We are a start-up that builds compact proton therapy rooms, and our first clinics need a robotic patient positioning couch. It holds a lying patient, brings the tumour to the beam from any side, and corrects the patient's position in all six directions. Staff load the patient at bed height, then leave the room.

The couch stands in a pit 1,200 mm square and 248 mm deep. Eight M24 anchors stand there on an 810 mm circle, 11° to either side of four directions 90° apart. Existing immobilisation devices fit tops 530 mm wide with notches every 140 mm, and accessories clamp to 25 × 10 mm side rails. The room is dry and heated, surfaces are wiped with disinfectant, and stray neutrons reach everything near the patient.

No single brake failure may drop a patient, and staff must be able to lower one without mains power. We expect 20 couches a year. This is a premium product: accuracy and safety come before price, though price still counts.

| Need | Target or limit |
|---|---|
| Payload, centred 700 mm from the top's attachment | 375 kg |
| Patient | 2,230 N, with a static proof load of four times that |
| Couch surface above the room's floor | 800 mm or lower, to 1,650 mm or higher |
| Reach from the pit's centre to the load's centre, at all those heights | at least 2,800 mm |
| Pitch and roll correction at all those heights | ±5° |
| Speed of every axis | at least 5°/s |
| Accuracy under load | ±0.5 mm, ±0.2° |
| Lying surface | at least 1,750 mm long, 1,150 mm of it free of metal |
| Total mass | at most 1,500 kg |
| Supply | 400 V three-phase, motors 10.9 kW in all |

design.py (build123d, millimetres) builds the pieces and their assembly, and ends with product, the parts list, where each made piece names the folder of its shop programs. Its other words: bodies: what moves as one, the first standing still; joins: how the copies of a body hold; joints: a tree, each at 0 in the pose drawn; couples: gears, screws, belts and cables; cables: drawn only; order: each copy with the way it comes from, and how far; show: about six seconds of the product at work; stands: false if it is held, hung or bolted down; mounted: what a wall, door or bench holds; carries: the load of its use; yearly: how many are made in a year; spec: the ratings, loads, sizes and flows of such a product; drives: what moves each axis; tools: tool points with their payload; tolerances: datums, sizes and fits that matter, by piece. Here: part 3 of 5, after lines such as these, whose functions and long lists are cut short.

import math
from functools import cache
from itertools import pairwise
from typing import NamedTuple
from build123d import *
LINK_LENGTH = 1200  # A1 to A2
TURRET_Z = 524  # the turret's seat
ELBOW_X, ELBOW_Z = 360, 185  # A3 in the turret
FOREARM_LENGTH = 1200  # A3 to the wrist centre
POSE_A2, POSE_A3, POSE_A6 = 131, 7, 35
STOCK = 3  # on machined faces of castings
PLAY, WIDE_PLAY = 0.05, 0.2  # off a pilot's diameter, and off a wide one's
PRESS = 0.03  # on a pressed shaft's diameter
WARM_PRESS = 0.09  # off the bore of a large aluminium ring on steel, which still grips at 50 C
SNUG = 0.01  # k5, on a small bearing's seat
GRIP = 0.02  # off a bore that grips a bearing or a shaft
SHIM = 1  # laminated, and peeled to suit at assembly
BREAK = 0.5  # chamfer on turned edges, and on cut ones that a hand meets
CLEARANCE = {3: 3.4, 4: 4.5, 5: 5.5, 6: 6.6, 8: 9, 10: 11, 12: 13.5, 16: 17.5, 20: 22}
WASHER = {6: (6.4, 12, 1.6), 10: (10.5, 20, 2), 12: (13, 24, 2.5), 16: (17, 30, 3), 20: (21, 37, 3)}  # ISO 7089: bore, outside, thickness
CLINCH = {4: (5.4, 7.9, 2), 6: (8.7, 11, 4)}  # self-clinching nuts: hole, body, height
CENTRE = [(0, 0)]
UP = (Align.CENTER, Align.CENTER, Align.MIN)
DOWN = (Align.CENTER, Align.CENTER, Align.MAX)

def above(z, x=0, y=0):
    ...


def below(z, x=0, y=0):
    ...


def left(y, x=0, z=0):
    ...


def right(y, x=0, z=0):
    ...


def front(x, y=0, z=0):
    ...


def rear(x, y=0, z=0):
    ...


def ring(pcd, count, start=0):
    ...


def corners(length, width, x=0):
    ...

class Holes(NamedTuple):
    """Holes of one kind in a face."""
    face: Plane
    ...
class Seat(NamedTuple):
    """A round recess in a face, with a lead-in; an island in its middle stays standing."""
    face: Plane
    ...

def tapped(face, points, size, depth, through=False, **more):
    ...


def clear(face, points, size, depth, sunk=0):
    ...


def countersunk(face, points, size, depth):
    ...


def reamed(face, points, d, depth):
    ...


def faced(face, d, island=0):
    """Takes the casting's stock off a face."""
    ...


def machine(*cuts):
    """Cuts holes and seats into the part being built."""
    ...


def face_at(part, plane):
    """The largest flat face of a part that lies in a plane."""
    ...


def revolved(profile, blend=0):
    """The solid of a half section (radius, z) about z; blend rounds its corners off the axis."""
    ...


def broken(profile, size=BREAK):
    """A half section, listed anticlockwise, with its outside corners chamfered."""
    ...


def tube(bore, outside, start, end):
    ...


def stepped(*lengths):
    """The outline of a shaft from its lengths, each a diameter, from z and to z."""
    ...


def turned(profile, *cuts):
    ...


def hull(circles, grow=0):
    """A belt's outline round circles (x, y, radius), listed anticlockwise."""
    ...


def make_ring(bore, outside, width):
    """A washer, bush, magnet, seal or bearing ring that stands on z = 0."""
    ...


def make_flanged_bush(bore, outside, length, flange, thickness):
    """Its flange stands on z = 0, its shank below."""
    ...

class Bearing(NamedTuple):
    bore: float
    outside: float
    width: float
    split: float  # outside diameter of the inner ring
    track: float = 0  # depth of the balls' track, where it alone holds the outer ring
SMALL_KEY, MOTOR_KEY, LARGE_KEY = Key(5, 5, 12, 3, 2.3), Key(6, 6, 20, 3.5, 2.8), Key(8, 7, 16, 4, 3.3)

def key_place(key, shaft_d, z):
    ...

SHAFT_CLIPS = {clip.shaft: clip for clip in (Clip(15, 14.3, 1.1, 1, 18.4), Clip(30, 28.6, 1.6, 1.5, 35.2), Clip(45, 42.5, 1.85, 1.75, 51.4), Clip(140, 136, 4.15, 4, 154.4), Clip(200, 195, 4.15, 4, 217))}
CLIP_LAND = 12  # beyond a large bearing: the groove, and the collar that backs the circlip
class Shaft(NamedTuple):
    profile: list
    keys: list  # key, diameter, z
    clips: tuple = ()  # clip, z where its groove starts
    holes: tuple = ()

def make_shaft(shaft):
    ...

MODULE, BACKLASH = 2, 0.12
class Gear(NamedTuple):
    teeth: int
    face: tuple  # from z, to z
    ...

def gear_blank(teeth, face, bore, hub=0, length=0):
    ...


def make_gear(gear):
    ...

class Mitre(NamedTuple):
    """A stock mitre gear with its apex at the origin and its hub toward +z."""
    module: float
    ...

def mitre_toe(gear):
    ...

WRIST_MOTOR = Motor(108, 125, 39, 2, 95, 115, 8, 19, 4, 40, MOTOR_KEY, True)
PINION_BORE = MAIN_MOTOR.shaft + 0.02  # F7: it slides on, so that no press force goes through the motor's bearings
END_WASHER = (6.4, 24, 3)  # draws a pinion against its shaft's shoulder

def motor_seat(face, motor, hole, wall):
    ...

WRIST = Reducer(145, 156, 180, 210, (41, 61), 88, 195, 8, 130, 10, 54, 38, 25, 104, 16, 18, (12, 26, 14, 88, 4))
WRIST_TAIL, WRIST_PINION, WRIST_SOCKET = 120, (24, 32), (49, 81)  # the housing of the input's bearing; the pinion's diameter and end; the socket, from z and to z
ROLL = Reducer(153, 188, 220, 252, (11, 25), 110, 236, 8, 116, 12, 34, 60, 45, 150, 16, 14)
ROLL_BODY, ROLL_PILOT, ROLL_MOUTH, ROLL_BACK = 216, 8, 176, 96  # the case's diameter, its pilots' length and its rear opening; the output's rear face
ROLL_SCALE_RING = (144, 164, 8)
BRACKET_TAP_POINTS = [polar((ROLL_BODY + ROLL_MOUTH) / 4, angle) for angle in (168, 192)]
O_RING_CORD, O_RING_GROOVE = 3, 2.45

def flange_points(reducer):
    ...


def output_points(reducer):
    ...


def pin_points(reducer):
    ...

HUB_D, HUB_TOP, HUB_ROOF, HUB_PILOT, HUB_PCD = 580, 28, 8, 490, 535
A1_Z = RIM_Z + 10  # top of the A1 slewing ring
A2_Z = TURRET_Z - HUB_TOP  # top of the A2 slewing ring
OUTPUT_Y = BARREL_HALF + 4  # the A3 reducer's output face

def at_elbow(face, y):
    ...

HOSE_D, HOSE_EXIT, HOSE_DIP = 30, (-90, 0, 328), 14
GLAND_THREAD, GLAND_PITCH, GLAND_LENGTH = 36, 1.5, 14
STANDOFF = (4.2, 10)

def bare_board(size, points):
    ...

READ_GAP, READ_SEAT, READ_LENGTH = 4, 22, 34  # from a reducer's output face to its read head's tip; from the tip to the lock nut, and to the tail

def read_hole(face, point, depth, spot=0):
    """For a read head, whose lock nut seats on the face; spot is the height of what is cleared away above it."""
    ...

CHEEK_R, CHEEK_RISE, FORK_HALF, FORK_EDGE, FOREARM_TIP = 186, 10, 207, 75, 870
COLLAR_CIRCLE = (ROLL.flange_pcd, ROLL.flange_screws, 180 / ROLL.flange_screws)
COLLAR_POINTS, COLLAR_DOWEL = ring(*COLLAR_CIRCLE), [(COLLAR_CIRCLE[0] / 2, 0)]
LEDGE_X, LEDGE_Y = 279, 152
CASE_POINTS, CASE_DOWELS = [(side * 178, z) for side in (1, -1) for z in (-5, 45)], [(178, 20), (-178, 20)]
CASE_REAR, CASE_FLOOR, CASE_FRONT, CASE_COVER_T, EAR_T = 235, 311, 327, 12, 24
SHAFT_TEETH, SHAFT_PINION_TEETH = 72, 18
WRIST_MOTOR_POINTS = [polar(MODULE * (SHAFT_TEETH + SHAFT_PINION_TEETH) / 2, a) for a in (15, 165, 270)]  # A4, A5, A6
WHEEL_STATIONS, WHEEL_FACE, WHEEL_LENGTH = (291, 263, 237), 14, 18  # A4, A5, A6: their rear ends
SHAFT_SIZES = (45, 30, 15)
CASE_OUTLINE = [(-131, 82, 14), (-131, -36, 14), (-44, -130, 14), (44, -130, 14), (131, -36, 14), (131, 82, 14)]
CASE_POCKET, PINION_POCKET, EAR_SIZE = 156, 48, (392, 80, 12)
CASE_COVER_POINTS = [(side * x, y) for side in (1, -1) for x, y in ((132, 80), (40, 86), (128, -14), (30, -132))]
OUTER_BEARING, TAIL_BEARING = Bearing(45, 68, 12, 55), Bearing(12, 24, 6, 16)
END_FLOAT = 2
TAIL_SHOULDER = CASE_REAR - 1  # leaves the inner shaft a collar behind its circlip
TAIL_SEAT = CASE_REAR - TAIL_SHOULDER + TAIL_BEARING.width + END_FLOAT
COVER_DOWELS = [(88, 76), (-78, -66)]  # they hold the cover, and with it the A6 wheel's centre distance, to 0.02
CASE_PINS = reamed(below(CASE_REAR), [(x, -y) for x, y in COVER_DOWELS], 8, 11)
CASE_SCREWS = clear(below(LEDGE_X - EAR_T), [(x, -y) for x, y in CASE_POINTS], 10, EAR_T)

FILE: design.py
CASE_REAR_CUTS = [Seat(below(CASE_REAR), CASE_POCKET, CASE_FLOOR - CASE_REAR, lead=0), *(Seat(below(CASE_REAR, x, y), PINION_POCKET, CASE_FLOOR - CASE_REAR, lead=0) for x, y in WRIST_MOTOR_POINTS),
                  Seat(below(CASE_FLOOR), OUTER_BEARING.outside - GRIP, OUTER_BEARING.width), Seat(below(CASE_FLOOR), 60, CASE_FRONT - CASE_FLOOR, lead=0), CASE_SCREWS,
                  reamed(below(LEDGE_X - EAR_T), [(x, -y) for x, y in CASE_DOWELS], 8, EAR_T), tapped(below(CASE_REAR), [(x, -y) for x, y in CASE_COVER_POINTS], 6, 14), CASE_PINS]
CASE_FRONT_CUTS = [cut for x, y in WRIST_MOTOR_POINTS for cut in motor_seat(above(CASE_FRONT, x, y), WRIST_MOTOR, 42, CASE_FRONT - CASE_FLOOR)]
CASE_PORTS = tapped(above(CASE_FRONT), [(60, -42), (-60, -42)], 8, CASE_FRONT - CASE_FLOOR, True)  # grease nipple and plug
# Three washers lap the 61909's outer ring and keep it in its seat, which lets go of it when the case is warm.
RETAINING_WASHER, RETAINING_POINTS = (4.3, 12, 1), ring(OUTER_BEARING.outside + 8, 3, 30)  # ISO 7093: bore, outside, thickness
RETAINING_TAPS, RETAINING_SCREWS = tapped(below(CASE_FLOOR), RETAINING_POINTS, 4, 9), clear(below(CASE_FLOOR - RETAINING_WASHER[2]), RETAINING_POINTS, 4, RETAINING_WASHER[2])
CASE_COVER_HOLES = clear(below(CASE_REAR - CASE_COVER_T), [(x, -y) for x, y in CASE_COVER_POINTS], 6, CASE_COVER_T, 6)
CASE_COVER_CUTS = [Seat(above(CASE_REAR), TAIL_BEARING.outside, TAIL_SEAT, lead=BREAK), Seat(above(CASE_REAR), 20, TAIL_SEAT + 1, lead=0),
                   Seat(above(CASE_REAR, *WRIST_MOTOR_POINTS[2]), 20, TAIL_BEARING.width + 1, lead=0), reamed(above(CASE_REAR), COVER_DOWELS, 8, CASE_COVER_T)]


def ear_outline():
    with BuildSketch() as outline:
        add(hull(CASE_OUTLINE))
        with Locations((0, CASE_DOWELS[0][1])):
            RectangleRounded(*EAR_SIZE)
        fillet([v for v in outline.vertices() if abs(v.X) < 150 and abs(abs(v.Y - CASE_DOWELS[0][1]) - EAR_SIZE[1] / 2) < 0.1], 11)
    return outline.sketch


def make_gear_case():
    with BuildPart() as case:
        with BuildSketch(Plane.XY.offset(CASE_REAR)):
            add(hull(CASE_OUTLINE))
        extrude(amount=CASE_FRONT - CASE_REAR)
        with BuildSketch(Plane.XY.offset(LEDGE_X)):
            add(ear_outline())
        extrude(amount=-EAR_T)
        machine(*CASE_REAR_CUTS, *CASE_FRONT_CUTS, CASE_PORTS, RETAINING_TAPS)
    return case.part


def make_gear_case_cover():
    """Goes on with flange sealant."""
    with BuildPart() as cover:
        with BuildSketch(Plane.XY.offset(CASE_REAR)):
            add(hull(CASE_OUTLINE))
        extrude(amount=-CASE_COVER_T)
        machine(CASE_COVER_HOLES, *CASE_COVER_CUTS)
    return cover.part


def shaft_wheel(d):
    """It slides onto its key and sits between circlips; two threads take a puller."""
    return Gear(SHAFT_TEETH, (0, WHEEL_FACE), gear_blank(SHAFT_TEETH, WHEEL_FACE, d, d + 20, WHEEL_LENGTH), d, LARGE_KEY if d > 20 else SMALL_KEY, (tapped(above(WHEEL_FACE), ring(100, 2, 90), 6, WHEEL_FACE, True),))


SHAFT_WHEELS, WHEEL_SPACER = [shaft_wheel(d) for d in SHAFT_SIZES], (45.1, 54.9, CASE_FLOOR - WHEEL_STATIONS[0] - WHEEL_LENGTH)
PINION_HUB, PINION_STATIONS, PINION_FACES, PINION_SCREWS = 30, (286, 265, 239), (20, 18, 18), (16, 35, 60)
SHAFT_PINIONS = [Gear(SHAFT_PINION_TEETH, (0, face), gear_blank(SHAFT_PINION_TEETH, face, PINION_BORE, PINION_HUB, CASE_FRONT - WRIST_MOTOR.shoulder - x), PINION_BORE, MOTOR_KEY) for x, face in zip(PINION_STATIONS, PINION_FACES)]
# Every mitre gear's mesh is set by the shim behind it. A seat is where that shim lies, from the gears' apex.
SMALL_SEAT, LARGE_SEAT = 33, 44
LARGE_MITRE, SMALL_MITRE = Mitre(2.5, 28, 11, 30, LARGE_KEY, ((56, LARGE_SEAT - SHIM), (45 + SNUG, 63))), Mitre(2, 22, 9, 15, SMALL_KEY, ((26, SMALL_SEAT - SHIM),))
MITRE_SHIMS = {15: (15.1, 21, SHIM), 30: (30.1, 42, SHIM), 45: (45.1, 55, SHIM)}
A4_OUTPUT_X = FOREARM_TIP + ROLL.flange[1] - FOREARM_LENGTH  # from the wrist centre
OUTER_BUSH, INNER_BUSH = (30.05, 34, 20), (15.05, 17, 15)
BUSH_FLANGE = (23, 1)  # takes the small mitre gear's thrust into the middle shaft
THRUST_WASHER, THRUST_PLAY = (15.2, 28, 1.5), 0.2  # at the middle shaft's other end, where a shim sets the play
# The middle shaft is honed tube, 17 H8. Three more bushes in it keep the inner shaft's spans under 300 and its bow under 0.1, of the 1 that it has all round.
STEADY_STATIONS = (510, 790, 1050)
OUTER_BODY, OUTER_SHOULDER = 48, FOREARM_LENGTH + A4_OUTPUT_X - ROLL.input_end - END_FLOAT
THRUST_SHIM_Z = WHEEL_STATIONS[2] + WHEEL_LENGTH + SHAFT_CLIPS[15].thickness
SHAFT_STARTS = (WHEEL_STATIONS[0] - 5, THRUST_SHIM_Z + SHIM + THRUST_WASHER[2] + THRUST_PLAY, TAIL_SHOULDER - TAIL_BEARING.width)
SHAFT_ENDS = (FOREARM_LENGTH + A4_OUTPUT_X - ROLL.length - END_FLOAT, FOREARM_LENGTH - SMALL_SEAT - BUSH_FLANGE[1], FOREARM_LENGTH - mitre_toe(SMALL_MITRE))
MITRE_CLIP = (SHAFT_CLIPS[30], FOREARM_LENGTH - LARGE_MITRE.hub[1][1] - SHAFT_CLIPS[30].width)  # the large mitre gear is pressed up to it


def wheel_clips(k):
    """The circlips behind and before a wheel; a bearing stands before the A4 wheel."""
    clip, start = SHAFT_CLIPS[SHAFT_SIZES[k]], WHEEL_STATIONS[k]
    return [(clip, z) for z in (start - clip.width, start + WHEEL_LENGTH)][:2 if k else 1]


OUTER_SEAT, MIDDLE_SEAT, INNER_SEAT = CASE_FLOOR + OUTER_BEARING.width, SHAFT_ENDS[1] - 27, SHAFT_ENDS[2] - 16
OUTER_SHAFT = Shaft(broken([(OUTER_BUSH[1] / 2, SHAFT_STARTS[0]), *stepped((45 - PRESS, SHAFT_STARTS[0], CASE_FLOOR), (45 + SNUG, CASE_FLOOR, OUTER_SEAT), (OUTER_BODY, OUTER_SEAT, OUTER_SHOULDER), (45 - PRESS, OUTER_SHOULDER, SHAFT_ENDS[0])),
                            (16.5, SHAFT_ENDS[0]), (16.5, SHAFT_STARTS[0] + OUTER_BUSH[2]), (OUTER_BUSH[1] / 2, SHAFT_STARTS[0] + OUTER_BUSH[2])]),
                    [(LARGE_KEY, 45, WHEEL_STATIONS[0] + WHEEL_LENGTH / 2), (LARGE_KEY, 45, SHAFT_ENDS[0] - 20)], wheel_clips(0))
MIDDLE_SHAFT = Shaft(broken([(INNER_BUSH[1] / 2, SHAFT_STARTS[1]), *stepped((30 - PRESS, SHAFT_STARTS[1], MIDDLE_SEAT), (30 + PRESS, MIDDLE_SEAT, SHAFT_ENDS[1])), (INNER_BUSH[1] / 2, SHAFT_ENDS[1])]),
                     [(LARGE_KEY, 30, WHEEL_STATIONS[1] + WHEEL_LENGTH / 2), (LARGE_KEY, 30, SHAFT_ENDS[1] - 16)], [*wheel_clips(1), MITRE_CLIP])
# Its mitre gear is pressed flush with its end. The thread in its tail draws the bearing on, so that no force goes through the mitre gears.
INNER_SHAFT = Shaft(broken([(0, SHAFT_STARTS[2]), *stepped((TAIL_BEARING.bore + SNUG, SHAFT_STARTS[2], TAIL_SHOULDER), (15 - PRESS, TAIL_SHOULDER, INNER_SEAT), (15 + PRESS, INNER_SEAT, SHAFT_ENDS[2])), (0, SHAFT_ENDS[2])]),
                    [(SMALL_KEY, 15, WHEEL_STATIONS[2] + WHEEL_LENGTH / 2), (SMALL_KEY, 15, SHAFT_ENDS[2] - 9)], wheel_clips(2), [tapped(below(SHAFT_STARTS[2]), CENTRE, 5, 10)])


def make_outer_bush():
    return make_ring(OUTER_BUSH[0], OUTER_BUSH[1] + PRESS, OUTER_BUSH[2])


def make_inner_bush():
    return make_flanged_bush(INNER_BUSH[0], INNER_BUSH[1] + PRESS, INNER_BUSH[2], *BUSH_FLANGE)


def make_steady_bush():
    return make_ring(INNER_BUSH[0], INNER_BUSH[1] + PRESS, INNER_BUSH[2])


def make_a4_wheel():
    return make_gear(SHAFT_WHEELS[0])


def make_a5_wheel():
    return make_gear(SHAFT_WHEELS[1])


def make_a6_wheel():
    return make_gear(SHAFT_WHEELS[2])


def make_a4_pinion():
    return make_gear(SHAFT_PINIONS[0])


def make_a5_pinion():
    return make_gear(SHAFT_PINIONS[1])


def make_a6_pinion():
    return make_gear(SHAFT_PINIONS[2])


def make_outer_shaft():
    return make_shaft(OUTER_SHAFT)


def make_middle_shaft():
    return make_shaft(MIDDLE_SHAFT)


def make_inner_shaft():
    return make_shaft(INNER_SHAFT)


# ---------------------------------------------------------------- wrist: origin at its centre
COLLAR_REAR, COLLAR_FRONT, WRIST_REAR = FOREARM_TIP - FOREARM_LENGTH, -213, -211
READ_R, SCALE_RING = 95, (WRIST.spigot - PLAY - PRESS, 200, 8)
SHROUD_D = WRIST.flange_d + 2
# The wrist hangs on a spindle, in the A4 reducer's own bearings and in a 61928 that floats in the collar, 108 ahead of them
# 375 kg, 25 degrees nose-down, tilt it by 5200 N m at the reducer. The 61928 takes a third of that, which is 21 kN of the 72 that it bears, and leaves the reducer 3400 N m of 5700.
# Four times a 225 kg patient give 44 kN and 7100 N m; for a moment the reducer bears twice its rating.
SPINDLE_BEARING, SPINDLE_FLANGE, SPINDLE_SEAL = Bearing(140, 190, 24, 162, 5), 14, (30, 47, 7)
SPINDLE_SHOULDER = WRIST_REAR - SPINDLE_FLANGE - 10
SPINDLE_SEAT, SPINDLE_FLOOR, SPINDLE_END, SPINDLE_GROOVE = SPINDLE_SHOULDER - SPINDLE_BEARING.width, A4_OUTPUT_X + 37, WRIST_REAR + 18, WRIST_REAR + 10
SPINDLE_LAND, SPINDLE_CLIP = SPINDLE_SEAT - CLIP_LAND, SHAFT_CLIPS[SPINDLE_BEARING.bore]  # the 61928's inner ring stands between the shoulder and a circlip
SPINDLE_SECTION = broken([(ROLL.hollow / 2, A4_OUTPUT_X), *stepped((SPINDLE_BEARING.bore - 3, A4_OUTPUT_X, SPINDLE_LAND), (SPINDLE_BEARING.bore + PRESS, SPINDLE_LAND, SPINDLE_SHOULDER), (154, SPINDLE_SHOULDER, WRIST_REAR - SPINDLE_FLANGE),
                                                                   (WRIST.flange_d, WRIST_REAR - SPINDLE_FLANGE, WRIST_REAR), (WRIST.spigot - PLAY, WRIST_REAR, SPINDLE_END)),
                          *stepped((160, SPINDLE_END, WRIST_REAR + 4), (110, WRIST_REAR + 4, SPINDLE_FLOOR), (SPINDLE_SEAL[1], SPINDLE_FLOOR, SPINDLE_FLOOR - SPINDLE_SEAL[2])), (ROLL.hollow / 2, SPINDLE_FLOOR - SPINDLE_SEAL[2])])
SPINDLE_O_RING = (WRIST.spigot - 2 * O_RING_GROOVE, SPINDLE_GROOVE - 2, SPINDLE_GROOVE + 2)  # its groove: diameter, from z, to z
SPINDLE_SCREWS, SPINDLE_TAPS = clear(below(WRIST_REAR - SPINDLE_FLANGE), flange_points(WRIST), 8, SPINDLE_FLANGE), tapped(below(A4_OUTPUT_X), output_points(ROLL), ROLL.output_screw, 27)
SPINDLE = Shaft(SPINDLE_SECTION, [], [(SPINDLE_CLIP, SPINDLE_SEAT - SPINDLE_CLIP.width)], [SPINDLE_SCREWS, SPINDLE_TAPS])
# The collar clamps the reducer's flange to the forearm. Its pilot and the 61928's seat are bored in one chucking, and the reducer's output is screwed to the spindle last, with no pilot.
COLLAR_FACE, COLLAR_SKIRT = A4_OUTPUT_X - ROLL.flange[0], COLLAR_REAR + 0.5

COLLAR_SEAT, COLLAR_STEP = (SPINDLE_SEAT - 4, SPINDLE_SHOULDER + 1), COLLAR_FACE + ROLL_PILOT + 1
COLLAR = broken([(ROLL.flange_d / 2 + 0.25, COLLAR_SKIRT), (129, COLLAR_SKIRT), (129, COLLAR_FACE), (111, COLLAR_FRONT - 8), (111, COLLAR_FRONT),
                 *stepped((SHROUD_D, COLLAR_FRONT, COLLAR_SEAT[1]), (SPINDLE_BEARING.outside, *COLLAR_SEAT[::-1]), (200, COLLAR_SEAT[0], COLLAR_STEP), (ROLL.spigot, COLLAR_STEP, COLLAR_FACE)), (ROLL.flange_d / 2 + 0.25, COLLAR_FACE)])
FLUTE_WIDTH, FLUTE_FLOOR = 16, COLLAR_REAR + 28
COLLAR_BOLTS, COLLAR_PIN = clear(above(FLUTE_FLOOR), COLLAR_POINTS, 8, FLUTE_FLOOR - COLLAR_FACE), reamed(below(COLLAR_FACE), COLLAR_DOWEL, 8, 13)
COLLAR_HOLES = [COLLAR_BOLTS, COLLAR_PIN]
# The bracket of the A4 read head lies on the reducer's case, with the reducer's z
HEAD_BRACKET_T, HEAD_POINT = 10, (-sum(ROLL_SCALE_RING[:2]) / 4, 0)
HEAD_BRACKET = [(*HEAD_POINT, 13), *((*point, 8) for point in BRACKET_TAP_POINTS)]
HEAD_BRACKET_TOP = ROLL.length + HEAD_BRACKET_T
HEAD_BRACKET_HOLES = [clear(above(HEAD_BRACKET_TOP), BRACKET_TAP_POINTS, 6, HEAD_BRACKET_T), read_hole(above(HEAD_BRACKET_TOP), HEAD_POINT, HEAD_BRACKET_T)]


def make_wrist_spindle():
    with BuildPart() as spindle:
        add(make_shaft(SPINDLE))
        add(revolved(tube(SPINDLE_O_RING[0], WRIST.flange_d, *SPINDLE_O_RING[1:])), mode=Mode.SUBTRACT)
    return spindle.part


def make_head_bracket():
    with BuildPart() as bracket:
        with BuildSketch(above(ROLL.length)):
            add(hull(HEAD_BRACKET))
        extrude(amount=HEAD_BRACKET_T)
        machine(*HEAD_BRACKET_HOLES)
    return bracket.part


def make_collar():
    with BuildPart() as collar:
        add(turned(COLLAR, *COLLAR_HOLES))
        with BuildSketch(Plane.XY.offset(FLUTE_FLOOR)):
            with PolarLocations(COLLAR_CIRCLE[0] / 2 + 10, *COLLAR_CIRCLE[1:]):
                SlotCenterToCenter(20, FLUTE_WIDTH)
        extrude(amount=COLLAR_FRONT - FLUTE_FLOOR, mode=Mode.SUBTRACT)
    return collar.part


A5_OUTPUT_Y, BODY_LEFT, BODY_RIGHT = 148, 144, -68
NECK_BEARING, NECK_SEAT = Bearing(45, 85, 19, 60), -LARGE_SEAT
CIRCLIP_GROOVE = (88.5, 3.15)  # DIN 472, 85
NECK_MOUTH, NECK_THROAT, NECK_BOSS = -76, (76, -28), (50, -38, 38)  # where the seat begins; the bore for the mitre gear, and its end; the boss round the seat: radius, to x, to y
NECK_WINDOW = (24, 16, 32)  # cored through the boss's flat beside the throat, whose wall so ends 3 thick
NECK = [(0, WRIST_REAR - STOCK), (110, WRIST_REAR - STOCK), (110, -178), (96, -166), (82, -146), (70, -112), (65, -60), (65, -20), (0, -20)]
BARREL = [(0, BODY_RIGHT - STOCK), (60, BODY_RIGHT - STOCK), (78, -35), (86, 5), (97, 42), (111, 66), (111, BODY_LEFT + STOCK), (0, BODY_LEFT + STOCK)]
BODY_POINTS, BODY_PILOT = ring(94, 8, 22.5), 50
BODY_REAR_CUTS = [faced(rear(WRIST_REAR), 230, 166), Seat(rear(WRIST_REAR), WRIST.spigot, 29, 166), tapped(rear(WRIST_REAR), flange_points(WRIST), 8, 19), Seat(rear(NECK_MOUTH), NECK_BEARING.outside, NECK_SEAT - NECK_MOUTH),
                  Seat(rear(NECK_SEAT), NECK_THROAT[0], NECK_THROAT[1] - NECK_SEAT, lead=0)]
BODY_PORTS = [tapped(below(z, 0, y), CENTRE, 8, 24, True) for y, z in ((-16, -83), (22, -93))]  # the mitre gears' grease goes in at one, and out at the other
BODY_GROOVE = Seat(rear(NECK_SEAT - NECK_BEARING.width - CIRCLIP_GROOVE[1]), *CIRCLIP_GROOVE, lead=0)
BODY_LEFT_CUTS = [faced(left(BODY_LEFT), 232, 198), Seat(left(BODY_LEFT), SHROUD_D, BODY_LEFT - A5_OUTPUT_Y + WRIST.flange[1], 166), Seat(left(A5_OUTPUT_Y - WRIST.flange[1]), WRIST.spigot, 29, 166),
                  tapped(left(A5_OUTPUT_Y - WRIST.flange[1]), flange_points(WRIST), 8, 19)]
BODY_RIGHT_CUTS = [faced(right(BODY_RIGHT), 134), Seat(right(BODY_RIGHT), BODY_PILOT, 36), tapped(right(BODY_RIGHT), BODY_POINTS, 6, 14)._replace(depth=36)]


@cache
def wrist_outside():
    with BuildPart() as body:
        add(front(0) * revolved(NECK, 2.5))
        add(left(0) * revolved(BARREL, 2.5))
    return body.part


@cache
def wrist_prints():
    return front(WRIST_REAR - STOCK) * revolved(tube(0, 230, -35, 0)), left(BODY_LEFT + STOCK) * revolved(tube(0, 232, 0, 35)), left(BODY_RIGHT - STOCK) * revolved(tube(0, 130, -35, 0))


@cache
def wrist_core():
    seat = A5_OUTPUT_Y - WRIST.flange[1] + STOCK
    with BuildPart() as core:
        add(front(0) * revolved([(0, -230), (87, -230), (87, -180), (66, -150), (54, -122), (50, -112), (50, NECK_MOUTH), (0, NECK_MOUTH)]))
        add(left(0) * revolved([(0, -80), (22, -80), (22, -34), (50, -34), (66, -10), (81, 44), (87, 57), (87, seat), (103, seat), (103, BODY_LEFT + 20), (0, BODY_LEFT + 20)]))
        with BuildSketch(front(NECK_MOUTH)):
            Circle(NECK_BOSS[0])
            split(bisect_by=Plane.YZ.offset(NECK_BOSS[2]), keep=Keep.BOTTOM)
        extrude(amount=NECK_BOSS[1] - NECK_MOUTH, mode=Mode.SUBTRACT)
        add(front(0) * revolved([(0, NECK_MOUTH - 1), (40, NECK_MOUTH - 1), (40, NECK_SEAT - STOCK), (35, NECK_SEAT - STOCK), (35, 0), (0, 0)]))
        with Locations((NECK_SEAT, NECK_BOSS[2], 0)):
            Box(*NECK_WINDOW)
        add(wrist_prints())
    return core.part


COVER_RING = broken(tube(WRIST.spigot - PLAY - WARM_PRESS, SHROUD_D - 1, 0, 6))


def make_cover_ring():
    """Closes the room over the A5 reducer's flange screws."""
    return turned(COVER_RING)


def make_wrist_housing():
    with BuildPart() as body:
        add(wrist_outside())
        add(wrist_core(), mode=Mode.SUBTRACT)
        machine(*BODY_RIGHT_CUTS, *BODY_LEFT_CUTS, *BODY_REAR_CUTS, BODY_GROOVE, *BODY_PORTS)
    return body.part


YOKE_BEARING, CROSS_BEARING, IDLER_BEARING = Bearing(75, 115, 20, 88, 5), Bearing(15, 32, 9, 20.4), Bearing(12, 32, 10, 18.4)
CHAMBER_Y, TRAIN_Y, TRAIN_TEETH, TRAIN_FACE = 148, 150, 38, 16
TRAIN_PITCH = MODULE * TRAIN_TEETH
# A cross shaft's bearings stand between a lip and a circlip, which takes the mitre gears' thrust.
CROSS_NEAR, CROSS_FAR, CROSS_LIP = SMALL_SEAT, 135, (28, 3)
CROSS_GROOVE, CROSS_CLIP_Z = (33.7, 1.3), CROSS_FAR + CROSS_BEARING.width  # DIN 472, 32
JOURNAL = CHAMBER_Y - YOKE_BEARING.width
WRIST_TRUNNION = broken([(CROSS_BEARING.outside / 2, CROSS_NEAR), (CROSS_LIP[0] / 2, CROSS_NEAR), (CROSS_LIP[0] / 2, CROSS_NEAR - CROSS_LIP[1]), ((BODY_PILOT - PLAY) / 2, CROSS_NEAR - CROSS_LIP[1]),
                         ((BODY_PILOT - PLAY) / 2, -BODY_RIGHT), (56, -BODY_RIGHT), (56, JOURNAL - 2), (41, JOURNAL - 2), (41, JOURNAL),
                         ((YOKE_BEARING.bore + PRESS) / 2, JOURNAL), ((YOKE_BEARING.bore + PRESS) / 2, CHAMBER_Y), (CROSS_BEARING.outside / 2, CHAMBER_Y)])
WRIST_TRUNNION_HOLES = clear(above(JOURNAL - 2), BODY_POINTS, 6, JOURNAL - 2 + BODY_RIGHT, 20)
WRIST_TRUNNION_GROOVE = Seat(above(CROSS_CLIP_Z + CROSS_GROOVE[1]), *CROSS_GROOVE, lead=0)
# The spur gear slides onto its key, between a spacer and a circlip.
TRAIN_END, TRAIN_SPACER = TRAIN_Y + TRAIN_FACE, (15.2, 19, TRAIN_Y - CROSS_CLIP_Z)
CROSS_SHAFT = Shaft(broken([(0, mitre_toe(SMALL_MITRE)), *stepped((15 + SNUG, mitre_toe(SMALL_MITRE), CROSS_NEAR + CROSS_BEARING.width), (19, CROSS_NEAR + CROSS_BEARING.width, CROSS_FAR), (15 + SNUG, CROSS_FAR, CROSS_CLIP_Z),
                                                                  (15 - PRESS, CROSS_CLIP_Z, TRAIN_END + 3)), (0, TRAIN_END + 3)]), [(SMALL_KEY, 15, 25), (SMALL_KEY, 15, TRAIN_Y + TRAIN_FACE / 2)], [(SHAFT_CLIPS[15], TRAIN_END)])
TRAIN_GEAR = Gear(TRAIN_TEETH, (0, TRAIN_FACE), gear_blank(TRAIN_TEETH, TRAIN_FACE, 15), 15, SMALL_KEY)
IDLER_GEAR = Gear(TRAIN_TEETH, (0, TRAIN_FACE), gear_blank(TRAIN_TEETH, TRAIN_FACE, IDLER_BEARING.outside - GRIP), IDLER_BEARING.outside - GRIP)
IDLER_PIN, IDLER_SPACER = (IDLER_BEARING.bore + SNUG, 40), (12.2, 18, 5)  # the pin is shut in between its hole's floor and the cover
STUB_SEAT, STUB_LENGTH = WRIST.input_bore + PRESS, 30  # a stub is pressed into its reducer's socket up to its shoulder
A6_OUTPUT_Z = 294
A5_SHOULDER, A6_SHOULDER = A5_OUTPUT_Y - WRIST_SOCKET[1], A6_OUTPUT_Z - 2 * TRAIN_PITCH - WRIST_SOCKET[1]
A5_SEAT = LARGE_MITRE.hub[1][1] + SHIM
A5_STUB = Shaft(broken([(0, 28), *stepped((30 + PRESS, 28, A5_SEAT), (MITRE_SHIMS[30][1], A5_SEAT, A5_SHOULDER), (STUB_SEAT, A5_SHOULDER, A5_SHOULDER + STUB_LENGTH)), (0, A5_SHOULDER + STUB_LENGTH)]),
                [(LARGE_KEY, 30, 44), (LARGE_KEY, WRIST.input_bore, A5_SHOULDER + STUB_LENGTH / 2)])
A6_STUB = Shaft(broken([(0, 16), *stepped((15 + PRESS, 16, SMALL_SEAT), (32, SMALL_SEAT, A6_SHOULDER), (STUB_SEAT, A6_SHOULDER, A6_SHOULDER + STUB_LENGTH)), (0, A6_SHOULDER + STUB_LENGTH)]),
                [(SMALL_KEY, 15, 24), (LARGE_KEY, WRIST.input_bore, A6_SHOULDER + STUB_LENGTH / 2)])
ARM_WEB = A5_OUTPUT_Y + 12
WRIST_PLUG = broken([(0, A5_OUTPUT_Y - 5), ((WRIST.hollow - PLAY) / 2, A5_OUTPUT_Y - 5), ((WRIST.hollow - PLAY) / 2, A5_OUTPUT_Y + 2), ((WRIST.hollow + 2 * PRESS) / 2, A5_OUTPUT_Y + 3), ((WRIST.hollow + 2 * PRESS) / 2, ARM_WEB),
                     (32, ARM_WEB), (32, ARM_WEB + 5), (0, ARM_WEB + 5)])
WRIST_PLUG_THREAD = tapped(above(ARM_WEB + 5), CENTRE, 8, 13)  # for a puller


def make_wrist_trunnion():
    return turned(WRIST_TRUNNION, WRIST_TRUNNION_HOLES, WRIST_TRUNNION_GROOVE)


def make_cross_shaft():
    return make_shaft(CROSS_SHAFT)


def make_train_gear():
    return make_gear(TRAIN_GEAR)


def make_idler_gear():
    return make_gear(IDLER_GEAR)


def make_a5_stub():
    return make_shaft(A5_STUB)


def make_a6_stub():
    return make_shaft(A6_STUB)


def make_wrist_plug():
    """Centres the yoke's left arm on the reducer's output, and closes its hollow."""
    return turned(WRIST_PLUG, WRIST_PLUG_THREAD)


# The yoke, with z along A6. Its arms' outlines are belts round circles (x, z, radius).
LEFT_ARM, RIGHT_ARM = [(0, -7, 86), (0, 118, 86)], [(0, -100, 40), (45, 25, 60), (0, 162, 55), (-45, 25, 60)]
LEFT_Y, RIGHT_Y, YOKE_COVER_T, YOKE_COVER_INSET, YOKE_COVER_EDGE = 170, -170, 8, 2, 4
YOKE_GAP, YOKE_THROAT = (-125, A5_OUTPUT_Y + STOCK), 114
HEAD_TOP, HEAD_R = 242, 120
HEAD = [(0, 104), (56, 104), (84, 150), (104, 186), (HEAD_R, 202), (HEAD_R, HEAD_TOP + STOCK), (0, HEAD_TOP + STOCK)]
BRIDGE_ROWS = [(-140, 51, 161, 51), (-105, 56, 160, 51), (-55, 80, 159, 52), (0, 90, 159, 52), (60, 82, 158, 51), (115, 66, 154, 47), (150, 64, 151, 46)]  # y, half length, height of the middle, half height
BRIDGE_WALL, BRIDGE_ROOMS = 16, [(-124, -46), (-30, 126)]  # the web between the rooms holds a bearing
LEFT_POCKET, COVER_POCKET = 152, 3  # diameter; the cover is hollowed over the screws' heads
LEFT_COVER_POINTS = [(side * x, z) for side in (1, -1) for x, z in ((53, -62), (76, 42), (76, 118), (44, 178))]
RIGHT_COVER_POINTS = [(side * x, z) for side in (1, -1) for x, z in ((26, -112), (90, 5), (70, 95), (34, 194))]
TRAIN_POCKET = [(0, -95, 16), (45, 25, 38), (0, 2 * TRAIN_PITCH, 43), (-45, 25, 38)]
ARM_SCREWS = clear(left(ARM_WEB), output_points(WRIST), 10, ARM_WEB - A5_OUTPUT_Y)
ARM_PINS = reamed(left(ARM_WEB), pin_points(WRIST), WRIST.pins[0], ARM_SCREWS.depth + STOCK)
YOKE_PORTS = [tapped(below(YOKE_THROAT), [(26, -24), (-26, -24)], 8, 10, True), tapped(below(-140, 0, (RIGHT_Y - CHAMBER_Y) / 2), CENTRE, 8, 33, True)]  # for the gears' grease
YOKE_LEFT_CUTS = [Seat(left(LEFT_Y), LEFT_POCKET, LEFT_Y - ARM_WEB, lead=0), Seat(left(ARM_WEB), WRIST.hollow, ARM_WEB - A5_OUTPUT_Y + STOCK), ARM_SCREWS._replace(depth=ARM_PINS.depth),
                  ARM_PINS, tapped(left(LEFT_Y), LEFT_COVER_POINTS, 5, 11)]
YOKE_RIGHT_CUTS = [Seat(right(-CHAMBER_Y), YOKE_BEARING.outside, CHAMBER_Y + YOKE_GAP[0]), Seat(right(-CHAMBER_Y, 0, 2 * TRAIN_PITCH), CROSS_BEARING.outside, CHAMBER_Y - CROSS_NEAR),
                   Seat(right(-CHAMBER_Y, 0, 2 * TRAIN_PITCH), CROSS_LIP[0], CHAMBER_Y - 26, lead=0), Seat(right(-CROSS_CLIP_Z - CROSS_GROOVE[1], 0, 2 * TRAIN_PITCH), *CROSS_GROOVE, lead=0), reamed(right(-CHAMBER_Y), [(0, TRAIN_PITCH)], IDLER_BEARING.bore, 19),
                   tapped(right(RIGHT_Y), RIGHT_COVER_POINTS, 5, 11), faced(right(A5_OUTPUT_Y), 164)]
YOKE_TOP_CUTS = [faced(above(HEAD_TOP), 250, 198), Seat(above(HEAD_TOP), SHROUD_D, HEAD_TOP - A6_OUTPUT_Z + WRIST.flange[1], 166), Seat(above(A6_OUTPUT_Z - WRIST.flange[1]), WRIST.spigot, 29, 166),
                 tapped(above(A6_OUTPUT_Z - WRIST.flange[1]), flange_points(WRIST), 8, 19)]


@cache
def yoke_prints():
    """Where the cores come out: between the arms, over the head, and on the arms' outer faces."""
    with BuildPart() as gap:
        with Locations((0, sum(YOKE_GAP) / 2, YOKE_THROAT)):
            Box(260, YOKE_GAP[1] - YOKE_GAP[0], 280, align=DOWN)
        fillet(gap.edges().filter_by(Axis.X).group_by(Axis.Z)[-1], 6)
        with Locations(left(A5_OUTPUT_Y - STOCK)):
            Cylinder(80, 10, align=UP, mode=Mode.SUBTRACT)
    with BuildPart() as sides:
        for face, outline in ((left(LEFT_Y + STOCK), LEFT_ARM), (right(RIGHT_Y - STOCK), RIGHT_ARM)):
            with BuildSketch(face):
                add(hull(outline, 4))
            extrude(amount=30)
    return gap.part, above(HEAD_TOP + STOCK) * revolved(tube(0, 2 * HEAD_R + 8, 0, 35)), *sides.solids()


@cache
def yoke_outside():
    with BuildPart() as arms:
        for face, outline in ((left(LEFT_Y + STOCK), LEFT_ARM), (right(RIGHT_Y - STOCK), RIGHT_ARM)):
            with BuildSketch(face):
                add(hull(outline))
            extrude(amount=-60)
        with BuildSketch():
            Polygon((0, -121), (130, -124), (130, 130), (0, 127), (-130, 130), (-130, -124), align=None)
        extrude(amount=250, both=True, mode=Mode.SUBTRACT)
    with BuildPart() as yoke:
        for y, half, z, high in BRIDGE_ROWS:
            with BuildSketch(right(y, 0, z)):
                RectangleRounded(2 * half, 2 * high, high - 4)
        loft()
        add(revolved(HEAD, 2.5))
        add(arms.part)
    return yoke.part


@cache
def yoke_head_core():
    seat = A6_OUTPUT_Z - WRIST.flange[1] + STOCK
    with BuildPart() as core:
        for y, half, z, high in BRIDGE_ROWS:
            with BuildSketch(right(y, 0, z)):
                RectangleRounded(2 * (half - BRIDGE_WALL), 2 * (high - BRIDGE_WALL - 3), high - BRIDGE_WALL - 7)
        loft()
        add(revolved([(0, 166), (79, 166), (87, 182), (87, 200), (0, 200)]))
        with BuildSketch():
            for start, end in BRIDGE_ROOMS:
                with Locations((0, start)):
                    Rectangle(200, end - start, align=(Align.CENTER, Align.MIN))
        extrude(amount=250, mode=Mode.INTERSECT)
        add(revolved([(0, 185), (87, 185), (87, seat), (103, seat), (103, 260), (0, 260)]))
        with Locations((0, 13, 124)):
            Cylinder(42, 70, align=UP)
        add(yoke_prints()[1])
    return core.part


def make_yoke():
    with BuildPart() as yoke:
        add(yoke_outside())
        add([yoke_prints()[0], yoke_head_core()], mode=Mode.SUBTRACT)
        for face, arm in ((left(LEFT_Y), LEFT_ARM), (right(RIGHT_Y), RIGHT_ARM)):
            with BuildSketch(face):
                add(hull(arm, 2))
            extrude(amount=2 * STOCK, mode=Mode.SUBTRACT)
            chamfer(face_at(yoke, face).outer_wire().edges(), BREAK)
        with BuildSketch(right(RIGHT_Y)):
            add(hull(TRAIN_POCKET))
        extrude(amount=RIGHT_Y + CHAMBER_Y, mode=Mode.SUBTRACT)
        machine(*YOKE_PORTS, *YOKE_LEFT_CUTS, *YOKE_RIGHT_CUTS, *YOKE_TOP_CUTS)
    return yoke.part


LEFT_COVER_HOLES, RIGHT_COVER_HOLES = (countersunk(above(YOKE_COVER_T), points, 5, YOKE_COVER_T) for points in (LEFT_COVER_POINTS, RIGHT_COVER_POINTS))


LEFT_COVER_POCKET = Seat(below(0), LEFT_POCKET - 2, COVER_POCKET, lead=0)


def yoke_cover(arm, *cuts):
    with BuildPart() as cover:
        extrude(hull(arm, -YOKE_COVER_INSET), YOKE_COVER_T)
        fillet(cover.faces().sort_by(Axis.Z)[-1].edges(), YOKE_COVER_EDGE)
        machine(*cuts)
    return cover.part


def make_left_wrist_cover():
    return yoke_cover(LEFT_ARM, LEFT_COVER_HOLES, LEFT_COVER_POCKET)


def make_right_wrist_cover():
    """Goes on with flange sealant."""
    return yoke_cover(RIGHT_ARM, RIGHT_COVER_HOLES)


# ---------------------------------------------------------------- sensor, tool flange and top: origin at the wrist centre, x toward the top's tip
SENSOR_Z, TOOL_Z, MOUNT_Z, SURFACE_Z = A6_OUTPUT_Z + 24, 380, 455, 542
A6_READ_Z = A6_OUTPUT_Z - READ_GAP + READ_SEAT
SENSOR_D, SENSOR_FOOT, SENSOR_PILOT, BAND_TOP = 204, 14, (100, 4), 330
SENSOR_PCD, TOOL_PCD = 180, 125
SENSOR_POINTS, TOOL_POINTS = ring(SENSOR_PCD, 12, 15), ring(TOOL_PCD, 12, 15)
# On each face of the sensor a pilot centres the flange, and one dowel clocks it. The dowel lies in a radial slot, so that it never fights the pilot
SENSOR_DOWEL = (8, 20, 12)  # diameter, length, depth in the sensor
DOWEL_SLOT = (12, SENSOR_DOWEL[0] + PLAY, 9)  # length, width, depth
SENSOR_SLOT, TOOL_SLOT = above(SENSOR_Z, 0, SENSOR_PCD / 2), below(TOOL_Z, 0, TOOL_PCD / 2)
SENSOR_PINS = [reamed(below(SENSOR_Z, 0, SENSOR_PCD / 2), CENTRE, SENSOR_DOWEL[0], SENSOR_FOOT), reamed(above(TOOL_Z, 0, TOOL_PCD / 2), CENTRE, SENSOR_DOWEL[0], SENSOR_DOWEL[2] + 1)]
# ISO 9409-1-160-11-M12: 200 h8 outside, a recess of 100 H7, and on the 160 circle eleven threads and a 12 H7 hole for the pin
TOOL_D, TOOL_RECESS, TOOL_PILOT = 200, (100, 10), 3
MOUNT_PIN, *MOUNT_POINTS = ring(160, 12)
TOOL_FACE = MOUNT_Z + TOOL_PILOT
FLANGE_FLOOR = SENSOR_Z - 13
SENSOR_FLANGE = broken([(17, A6_OUTPUT_Z), (WRIST.output_d / 2, A6_OUTPUT_Z), (WRIST.output_d / 2, A6_OUTPUT_Z - 3), (SHROUD_D / 2, A6_OUTPUT_Z - 3), (SHROUD_D / 2, HEAD_TOP + 2), (122, HEAD_TOP + 2), (122, BAND_TOP), (112, BAND_TOP),
                        (112, SENSOR_Z + 4), (SENSOR_D / 2, SENSOR_Z + 4), (SENSOR_D / 2, SENSOR_Z), (76, SENSOR_Z), (76, FLANGE_FLOOR), (17, FLANGE_FLOOR)])
FLANGE_SCREWS = clear(above(FLANGE_FLOOR), output_points(WRIST), 10, FLANGE_FLOOR - A6_OUTPUT_Z)
FLANGE_PINS = reamed(above(FLANGE_FLOOR), pin_points(WRIST), WRIST.pins[0], FLANGE_SCREWS.depth)
FLANGE_CUTS = [FLANGE_SCREWS, FLANGE_PINS, tapped(above(SENSOR_Z), SENSOR_POINTS, 10, 20), read_hole(above(A6_READ_Z), (READ_R, 0), A6_READ_Z - A6_OUTPUT_Z + 3, SENSOR_Z + 4 - A6_READ_Z)]
SENSOR_HOLES, SENSOR_TAPS = clear(above(SENSOR_Z + SENSOR_FOOT), SENSOR_POINTS, 10, SENSOR_FOOT), tapped(above(TOOL_Z), TOOL_POINTS, 10, 20)
TOOL_FLANGE = broken([(35, TOOL_Z - SENSOR_PILOT[1]), *stepped((SENSOR_PILOT[0] - PLAY, TOOL_Z - SENSOR_PILOT[1], TOOL_Z), (160, TOOL_Z, TOOL_FACE - 36), (TOOL_D - PLAY, TOOL_FACE - 36, TOOL_FACE)),
                      (TOOL_RECESS[0] / 2, TOOL_FACE), (TOOL_RECESS[0] / 2, TOOL_FACE - TOOL_RECESS[1]), (35, TOOL_FACE - TOOL_RECESS[1])])
TOOL_SCREWS = clear(above(TOOL_FACE), TOOL_POINTS, 10, TOOL_FACE - TOOL_Z, TOOL_FACE - TOOL_Z - 24)
TOOL_CUTS = [TOOL_SCREWS, tapped(above(TOOL_FACE), MOUNT_POINTS, 12, 26), reamed(above(TOOL_FACE), [MOUNT_PIN], WRIST.pins[0], 14)]
SLEEVE_POINTS = ring(230, 4, 45)
COUPLER_SLEEVE = broken(tube(220, 240, BAND_TOP + 3, MOUNT_Z))
COUPLER_SLEEVE_TAPS = tapped(above(MOUNT_Z), SLEEVE_POINTS, 5, 14)


def dowel_slot():
    return SlotOverall(*DOWEL_SLOT[:2], rotation=90, mode=Mode.PRIVATE)


def slotted_flange(profile, cuts, slot_face):
    with BuildPart() as flange:
        add(turned(profile, *cuts))
        with BuildSketch(slot_face):
            add(dowel_slot())
        extrude(amount=-DOWEL_SLOT[2], mode=Mode.SUBTRACT)
    return flange.part


def make_sensor_flange():
    return slotted_flange(SENSOR_FLANGE, FLANGE_CUTS, SENSOR_SLOT)


def make_force_sensor():
    rim, shoulder, floor = (SENSOR_D - PLAY) / 2, SENSOR_Z + SENSOR_FOOT, TOOL_Z - SENSOR_PILOT[1] - 1
    with BuildPart() as sensor:
        add(revolved(broken([(15, SENSOR_Z), (rim, SENSOR_Z), (rim, shoulder), (78, shoulder), (78, TOOL_Z), (SENSOR_PILOT[0] / 2, TOOL_Z), (SENSOR_PILOT[0] / 2, floor), (15, floor)], 1)))
        with Locations((READ_R + 10, 0, SENSOR_Z)):
            Box(40, 20, SENSOR_FOOT, align=UP, mode=Mode.SUBTRACT)
        machine(SENSOR_HOLES, SENSOR_TAPS, *SENSOR_PINS)
    return sensor.part


def make_tool_flange():
    """The top's mount is bolted to it"""
    return slotted_flange(TOOL_FLANGE, TOOL_CUTS, TOOL_SLOT)


def make_coupler_sleeve():
    return turned(COUPLER_SLEEVE, COUPLER_SLEEVE_TAPS)


TOP_WIDTH, TOP_TIP, TOP_T = 530, 1500, 20
MOUNT_REAR, MOUNT_FRONT, MOUNT_COVER_T, MOUNT_CORNER = -450, 185, 4, 8
MOUNT_TOP, MOUNT_FLOOR, TANG_Z, TANG_END = SURFACE_Z - MOUNT_COVER_T, 478, 470, -110
BEAM_Y, BEAM_WIDTH = 225, 50  # the top's two carbon beams
# Pockets: from x, to x, y of the middle, width, height of the floor
MOUNT_POCKETS = [(-130, 170, 0, 370, MOUNT_FLOOR), (-435, -145, 0, 500, 467), (-160, -115, 0, 50, MOUNT_FLOOR), *((TANG_END - 15, MOUNT_FRONT + 15, side * BEAM_Y, BEAM_WIDTH + 0.2, TANG_Z) for side in (1, -1))]
POCKET_CORNER = 12
MOUNT_COVER_POINTS = [(x, side * y) for side in (1, -1) for x, y in ((-441, 120), (-400, 256), (-137, 256), (150, 256), (176.5, 120))]
TANG_POINTS, RAIL_POINTS = [(x, 0) for x in (-85, -10, 65, 140)], [(x, 0) for x in (-350, -137, 105)]
TANG_SCREW_Z, RAIL_Z, RAIL_SECTION, RAIL_ENDS, RAIL_GAP = 482, 505, (25, 10), (-385, 150), 10  # the European operating-table rail
HOSE_POINT, STOP_LEAD_POINT, BOX_LEAD_POINT, LEAD_R = (20, -158), (150, 172), (-180, 0), 106
BOX_SIZE, BOX_X, PRINT_WALL = (235, 260, 83), -250, 3
BOX_POINTS = corners(BOX_SIZE[0] - 34, BOX_SIZE[1] - 34)
STOP_BOX, STOP_BOX_PLACE, STOP_POINTS, STOP_Z = (66, 120, 56), (152, 205), corners(48, 84), -35
SENSOR_BOARD, SENSOR_BOARD_X = (100, 80), -280
SENSOR_BOARD_POINTS = corners(SENSOR_BOARD[0] - 10, SENSOR_BOARD[1] - 10)
SENSOR_SOCKETS = (-25, -14, -2, 10, 24)
TILT_SENSOR, TILT_POINTS = (48, 36, 20), [(0, 25), (0, -25)]
TILT_HOLES = clear(above(4), TILT_POINTS, 4, 4)


def gland_thread(face, depth):
    return Holes(face, CENTRE, GLAND_THREAD - GLAND_PITCH, depth, GLAND_THREAD, depth, GLAND_PITCH)


def mount_side(side, z, out=0):
    return Plane((0, side * (TOP_WIDTH / 2 + out), z), (1, 0, 0), (0, side, 0))


MOUNT_SCREWS, SLEEVE_SCREWS = clear(above(MOUNT_FLOOR), MOUNT_POINTS, 12, MOUNT_FLOOR - MOUNT_Z), clear(above(MOUNT_FLOOR), SLEEVE_POINTS, 5, MOUNT_FLOOR - MOUNT_Z)
MOUNT_OVER = [Seat(above(467, *BOX_LEAD_POINT), 44, 467 - MOUNT_Z), MOUNT_SCREWS, reamed(above(MOUNT_FLOOR), [MOUNT_PIN], WRIST.pins[0], MOUNT_FLOOR - TOOL_FACE), SLEEVE_SCREWS,
              Holes(above(MOUNT_FLOOR), [STOP_LEAD_POINT, *ring(2 * LEAD_R, 2)], 9, MOUNT_FLOOR - MOUNT_Z), tapped(above(MOUNT_FLOOR), TILT_POINTS, 4, 10), tapped(above(MOUNT_TOP), MOUNT_COVER_POINTS, 4, 12)]
MOUNT_UNDER = [Seat(below(MOUNT_Z), TOOL_D + WIDE_PLAY - PLAY, TOOL_PILOT), tapped(below(MOUNT_Z, BOX_X), BOX_POINTS, 4, 12, True), tapped(below(MOUNT_Z, SENSOR_BOARD_X), SENSOR_BOARD_POINTS, 3, 8),
               tapped(below(MOUNT_Z, *STOP_BOX_PLACE), [(x, -y) for x, y in STOP_POINTS], 4, 10)]
TANG_SCREWS = [countersunk(mount_side(side, TANG_SCREW_Z), TANG_POINTS, 10, 15) for side in (1, -1)]
MOUNT_HOLES = [*TANG_SCREWS, *(tapped(mount_side(side, RAIL_Z), points, 6, 15, through) for side in (1, -1) for points, through in ((RAIL_POINTS[::2], True), (RAIL_POINTS[1:2], False))), gland_thread(below(MOUNT_Z, *HOSE_POINT), MOUNT_FLOOR - MOUNT_Z)]
MOUNT_COVER_HOLES = countersunk(above(SURFACE_Z), MOUNT_COVER_POINTS, 4, MOUNT_COVER_T)
RAIL_HOLES, RAIL_EDGE = countersunk(above(RAIL_SECTION[1]), RAIL_POINTS, 6, RAIL_SECTION[1]), 1
TANG_TAPS = [tapped(mount_side(side, TANG_SCREW_Z, BEAM_Y + BEAM_WIDTH / 2 - TOP_WIDTH / 2), TANG_POINTS, 10, 30) for side in (1, -1)]


def mount_outline():
    return Pos((MOUNT_REAR + MOUNT_FRONT) / 2, 0) * RectangleRounded(MOUNT_FRONT - MOUNT_REAR, TOP_WIDTH, MOUNT_CORNER, mode=Mode.PRIVATE)


def pocket_outline(start, end, y, width):
    return Pos((start + end) / 2, y) * RectangleRounded(end - start, width, POCKET_CORNER, mode=Mode.PRIVATE)


def make_top_mount():
    with BuildPart() as mount:
        with BuildSketch(Plane.XY.offset(MOUNT_Z)):
            add(mount_outline())
        extrude(amount=MOUNT_TOP - MOUNT_Z)
        chamfer(mount.edges().filter_by(Plane.XY), BREAK)
        for *outline, floor in MOUNT_POCKETS:
            with BuildSketch(Plane.XY.offset(floor)):
                add(pocket_outline(*outline))
            extrude(amount=MOUNT_TOP - floor, mode=Mode.SUBTRACT)
        machine(*MOUNT_OVER, *MOUNT_UNDER, *MOUNT_HOLES)
    return mount.part


def make_mount_cover():
    with BuildPart() as cover:
        with BuildSketch(Plane.XY.offset(MOUNT_TOP)):
            add(mount_outline())
        extrude(amount=MOUNT_COVER_T)
        chamfer(cover.edges().filter_by(Plane.XY), BREAK)
        machine(MOUNT_COVER_HOLES)
    return cover.part


def rail_outline():
    return Pos(sum(RAIL_ENDS) / 2, 0) * RectangleRounded(RAIL_ENDS[1] - RAIL_ENDS[0], RAIL_SECTION[0], 8, mode=Mode.PRIVATE)


def make_side_rail():
    with BuildPart() as rail:
        with BuildSketch():
            add(rail_outline())
        extrude(amount=RAIL_SECTION[1])
        fillet(rail.faces().sort_by(Axis.Z)[-1].edges(), RAIL_EDGE)
        machine(RAIL_HOLES)
    return rail.part


def make_couch_top():
    """A carbon sandwich on two carbon beams, whose tangs have threaded inserts; index notches every 140."""
    root, under = MOUNT_FRONT + 1, SURFACE_Z - TOP_T
    with BuildPart() as couch:
        with BuildSketch(Plane.XY.offset(under)) as plan:
            with Locations((root, 0)):
                Rectangle(TOP_TIP - root, TOP_WIDTH, align=(Align.MIN, Align.CENTER))
            fillet(plan.vertices().group_by(Axis.X)[-1], 30)
            with Locations((830, 0)), GridLocations(140, TOP_WIDTH, 9, 2):
                Circle(4, mode=Mode.SUBTRACT)
        extrude(amount=TOP_T)
        with BuildSketch(*(Plane.XZ.offset(side * BEAM_Y) for side in (1, -1))):
            Polygon((TANG_END, TANG_Z), (root, TANG_Z), (root, MOUNT_Z), (980, 462), (1048, under + 2), (TANG_END, under + 2), align=None)
        extrude(amount=BEAM_WIDTH / 2, both=True)
        machine(*TANG_TAPS)
    return couch.part


def printed_box(size, points, blend):
    """A tray that hangs under z = 0 on screws in deep pockets."""
    length, width, depth = size
    with BuildPart() as box:
        for wall, mode in ((0, Mode.ADD), (PRINT_WALL, Mode.SUBTRACT)):
            with BuildPart(mode=mode) as body:
                with BuildSketch():
                    RectangleRounded(length - 2 * wall, width - 2 * wall, blend + 4 - wall)
                extrude(amount=wall - depth)
                fillet(body.faces().sort_by(Axis.Z)[0].edges(), blend - wall)
        with Locations(*points):
            Cylinder(7, depth - 2, align=DOWN)
        machine(box_holes(size, points))
    return box.part


def box_holes(size, points):
    return clear(below(-size[2]), [(x, -y) for x, y in points], 4, size[2], size[2] - 8)


def make_board_box():
    return printed_box(BOX_SIZE, BOX_POINTS, 8)


STOP_FACE = left(STOP_BOX[1] / 2, 0, STOP_Z + 3)


def make_stop_housing():
    with BuildPart() as housing:
        add(printed_box(STOP_BOX, STOP_POINTS, 5))
        machine(Holes(STOP_FACE, CENTRE, 22.3, PRINT_WALL))  # IEC 60947-5-1 panel hole
    return housing.part


def make_stop_button():
    return turned([(0, -34), (10.5, -34), (10.5, -14), (11, -14), (11, 0), (14.5, 0), (14.5, 5), (9, 5), (9, 10), (17, 10), (17, 16), (13, 20), (6, 22), (0, 22)])


def make_sensor_board():
    return bare_board(SENSOR_BOARD, SENSOR_BOARD_POINTS)


def make_inclinometer():
    """Reads the top's pitch and roll, as a second channel for A5"""
    with BuildPart() as sensor:
        with BuildSketch():
            RectangleRounded(TILT_SENSOR[0], 2 * TILT_POINTS[0][1] + 12, 4)
        extrude(amount=TILT_HOLES.depth)
        Box(*TILT_SENSOR, align=UP)
        machine(TILT_HOLES)
    return sensor.part


def make_hose_gland():
    return turned(broken([(HOSE_D / 2 + 0.5, -30), (21, -30), (21, -8), (24, -8), (24, 0), (GLAND_THREAD / 2, 0), (GLAND_THREAD / 2, GLAND_LENGTH), (HOSE_D / 2 + 0.5, GLAND_LENGTH)]))


@cache
def make_circlip(groove, thickness):
    """DIN 472, sprung into its groove."""
    with BuildPart() as clip:
        with BuildSketch():
            Circle(groove / 2 + 0.1)
            with Locations((0.015 * groove, 0)):
                Circle(0.44 * groove, mode=Mode.SUBTRACT)
            Rectangle(groove, 0.135 * groove, align=(Align.MIN, Align.CENTER), mode=Mode.SUBTRACT)
        extrude(amount=thickness)
    return clip.part


def make_standoff():
    return turned(tube(3, STANDOFF[0], 0, STANDOFF[1]))


WORLD, FLIP = Location(), Rot(180, 0, 0)
A1_HUB = Pos(0, 0, A1_Z)
TURRET = Pos(LINK_LENGTH, 0, TURRET_Z) * Rot(0, 0, POSE_A2)
A2_HUB = TURRET * Pos(0, 0, -HUB_TOP)
A2_FIXED = Pos(LINK_LENGTH, 0, A2_Z)
FOREARM = TURRET * Pos(ELBOW_X, 0, ELBOW_Z) * Rot(0, -POSE_A3, 0)
ELBOW = TURRET * at_elbow(right, OUTPUT_Y).location
DRIVE = FOREARM * front(0).location
CENTRE_FRAME = FOREARM * Pos(FOREARM_LENGTH, 0, 0)
YOKE = CENTRE_FRAME * Rot(0, POSE_A3, 0)
TOP = YOKE * Rot(0, 0, POSE_A6)


def on(frame, face):
    return frame * face.location


def spot(frame, point=(0, 0, 0)):
    return [round(v, 3) for v in (frame * Pos(point)).position]


def along(frame, way=(0, 0, 1)):
    return [round(v, 6) for v in ((frame * Pos(way)).position - frame.position).normalized()]


# ---------------------------------------------------------------- where each copy sits, in the order of assembly
PLACES, BODIES, JOINS, JOINTS, COUPLES, DRIVES = {}, {"base": []}, [], [], [], []


def fit(name, body, *places):
    """Gives a body copies of a piece, and returns their names."""
    known = PLACES.setdefault(name, [])
    names = [f"{name}-{len(known) + k + 1}" for k in range(len(places))]
    known.extend(places)
    BODIES.setdefault(body, []).extend(names)
    return names


def join(names, other, how="press"):
    JOINS.extend([name, holder, how] for name in names for holder in other[:1])
    return names


def first(names):
    return {"put": names}


def put(names, frame, travel):
    """The copies come in against the frame's z; with a negative travel, from the other side."""
    return {"put": names, "from": along(frame, (0, 0, travel)), "travel": abs(travel)}


def step(frame, length, way=(0, 0, 1)):
    return [round(v * length, 3) for v in along(frame, way)]


def built(name, steps, frame, travel):
    return [{"group": name, "steps": steps}, put([f"@{name}"], frame, travel)]

def screws(body, frame, holes, length, kind="Screw"):
    size = next(size for size, d in CLEARANCE.items() if d == holes.d)
    face, sunk = on(frame, holes.face), 0.1 if holes.cone else holes.head_depth
    return put(fit(f"{kind} M{size}x{length}", body, *[face * Pos(x, y, -sunk) for x, y in holes.points]), face, length + sunk + 5)


def washered(body, frame, holes, length, kind="Screw"):
    """Screws on washers, where the heads would sink into aluminium or plastic."""
    size = next(size for size, d in CLEARANCE.items() if d == holes.d)
    seat, thickness = on(frame, holes.face) * Pos(0, 0, -holes.head_depth), WASHER[size][2]
    washers = fit(f"Washer M{size}", body, *[seat * Pos(x, y) for x, y in holes.points])
    return [put(washers, seat, holes.head_depth + 10), screws(body, frame, holes._replace(head_depth=holes.head_depth - thickness), length, kind)]


def nutted(body, sheet, frame, holes):
    """The steps that take up a sheet and press its self-clinching nuts in."""
    size = next(size for size, nut in CLINCH.items() if nut[0] == holes.d)
    face = on(frame, holes.face)
    return [first(sheet), put(join(fit(f"Clinch nut M{size}", body, *[face * Pos(x, y, -holes.depth) * FLIP for x, y in holes.points]), sheet), face, -10)]


def dowelled(body, frame, holes, holder, d=8, length=30, sunk=14):
    """Presses dowels into holes in a face of the holder, so far that sunk of each lies below that face."""
    face = on(frame, holes.face)
    return put(join(fit(f"Dowel {d}x{length}", body, *[face * Pos(x, y, -sunk) for x, y in holes.points]), holder), face, sunk + 10)


def pinned(body, frame, holes, holder, kind, web):
    """A reducer's dowels, driven through a web of that thickness once web and output have been reamed together."""
    d, length, depth = kind.pins[:3]
    return dowelled(body, frame, holes, holder, d, length, web + depth - 0.5)


def plugged(body, frame, holes, nipple=False):
    """Closes grease ports; with nipple, the first takes a grease gun."""
    face, names = on(frame, holes.face), ["Grease nipple" if nipple else "Drain plug", "Drain plug"]
    return put([copy for name, (x, y) in zip(names, holes.points) for copy in fit(name, body, face * Pos(x, y, 0 if name == "Grease nipple" else -1))], face, 15)


def keyed(body, frame, shaft, index, out=0, lift=10):
    """Lays a key in its seat; out is the way along the shaft by which it is brought there."""
    key, d, z = shaft.keys[index]
    names = fit(f"Key {key.width}x{key.height}x{key.length}", body, frame * key_place(key, d, z))
    return {"put": names, "path": [step(frame, lift, (1, 0, 0)), *([step(frame, out)] if out else [])]}


def retained(body, frame, shaft, index, holder, side, travel, how="clamp"):
    """Springs a circlip into a shaft's groove, against the groove's flank on that side."""
    clip, z = shaft.clips[index]
    return put(join(fit(f"Shaft clip {clip.shaft}", body, frame * Pos(0, 0, z + (clip.width - clip.thickness) * (side > 0))), holder, how), frame, travel)


def drawn_on(body, end, length):
    """The washer and screw that hold a pinion against its motor shaft's shoulder."""
    return [put(fit("End washer", body, end), end, 10), screws(body, end, clear(above(END_WASHER[2]), CENTRE, 6, END_WASHER[2]), length)]
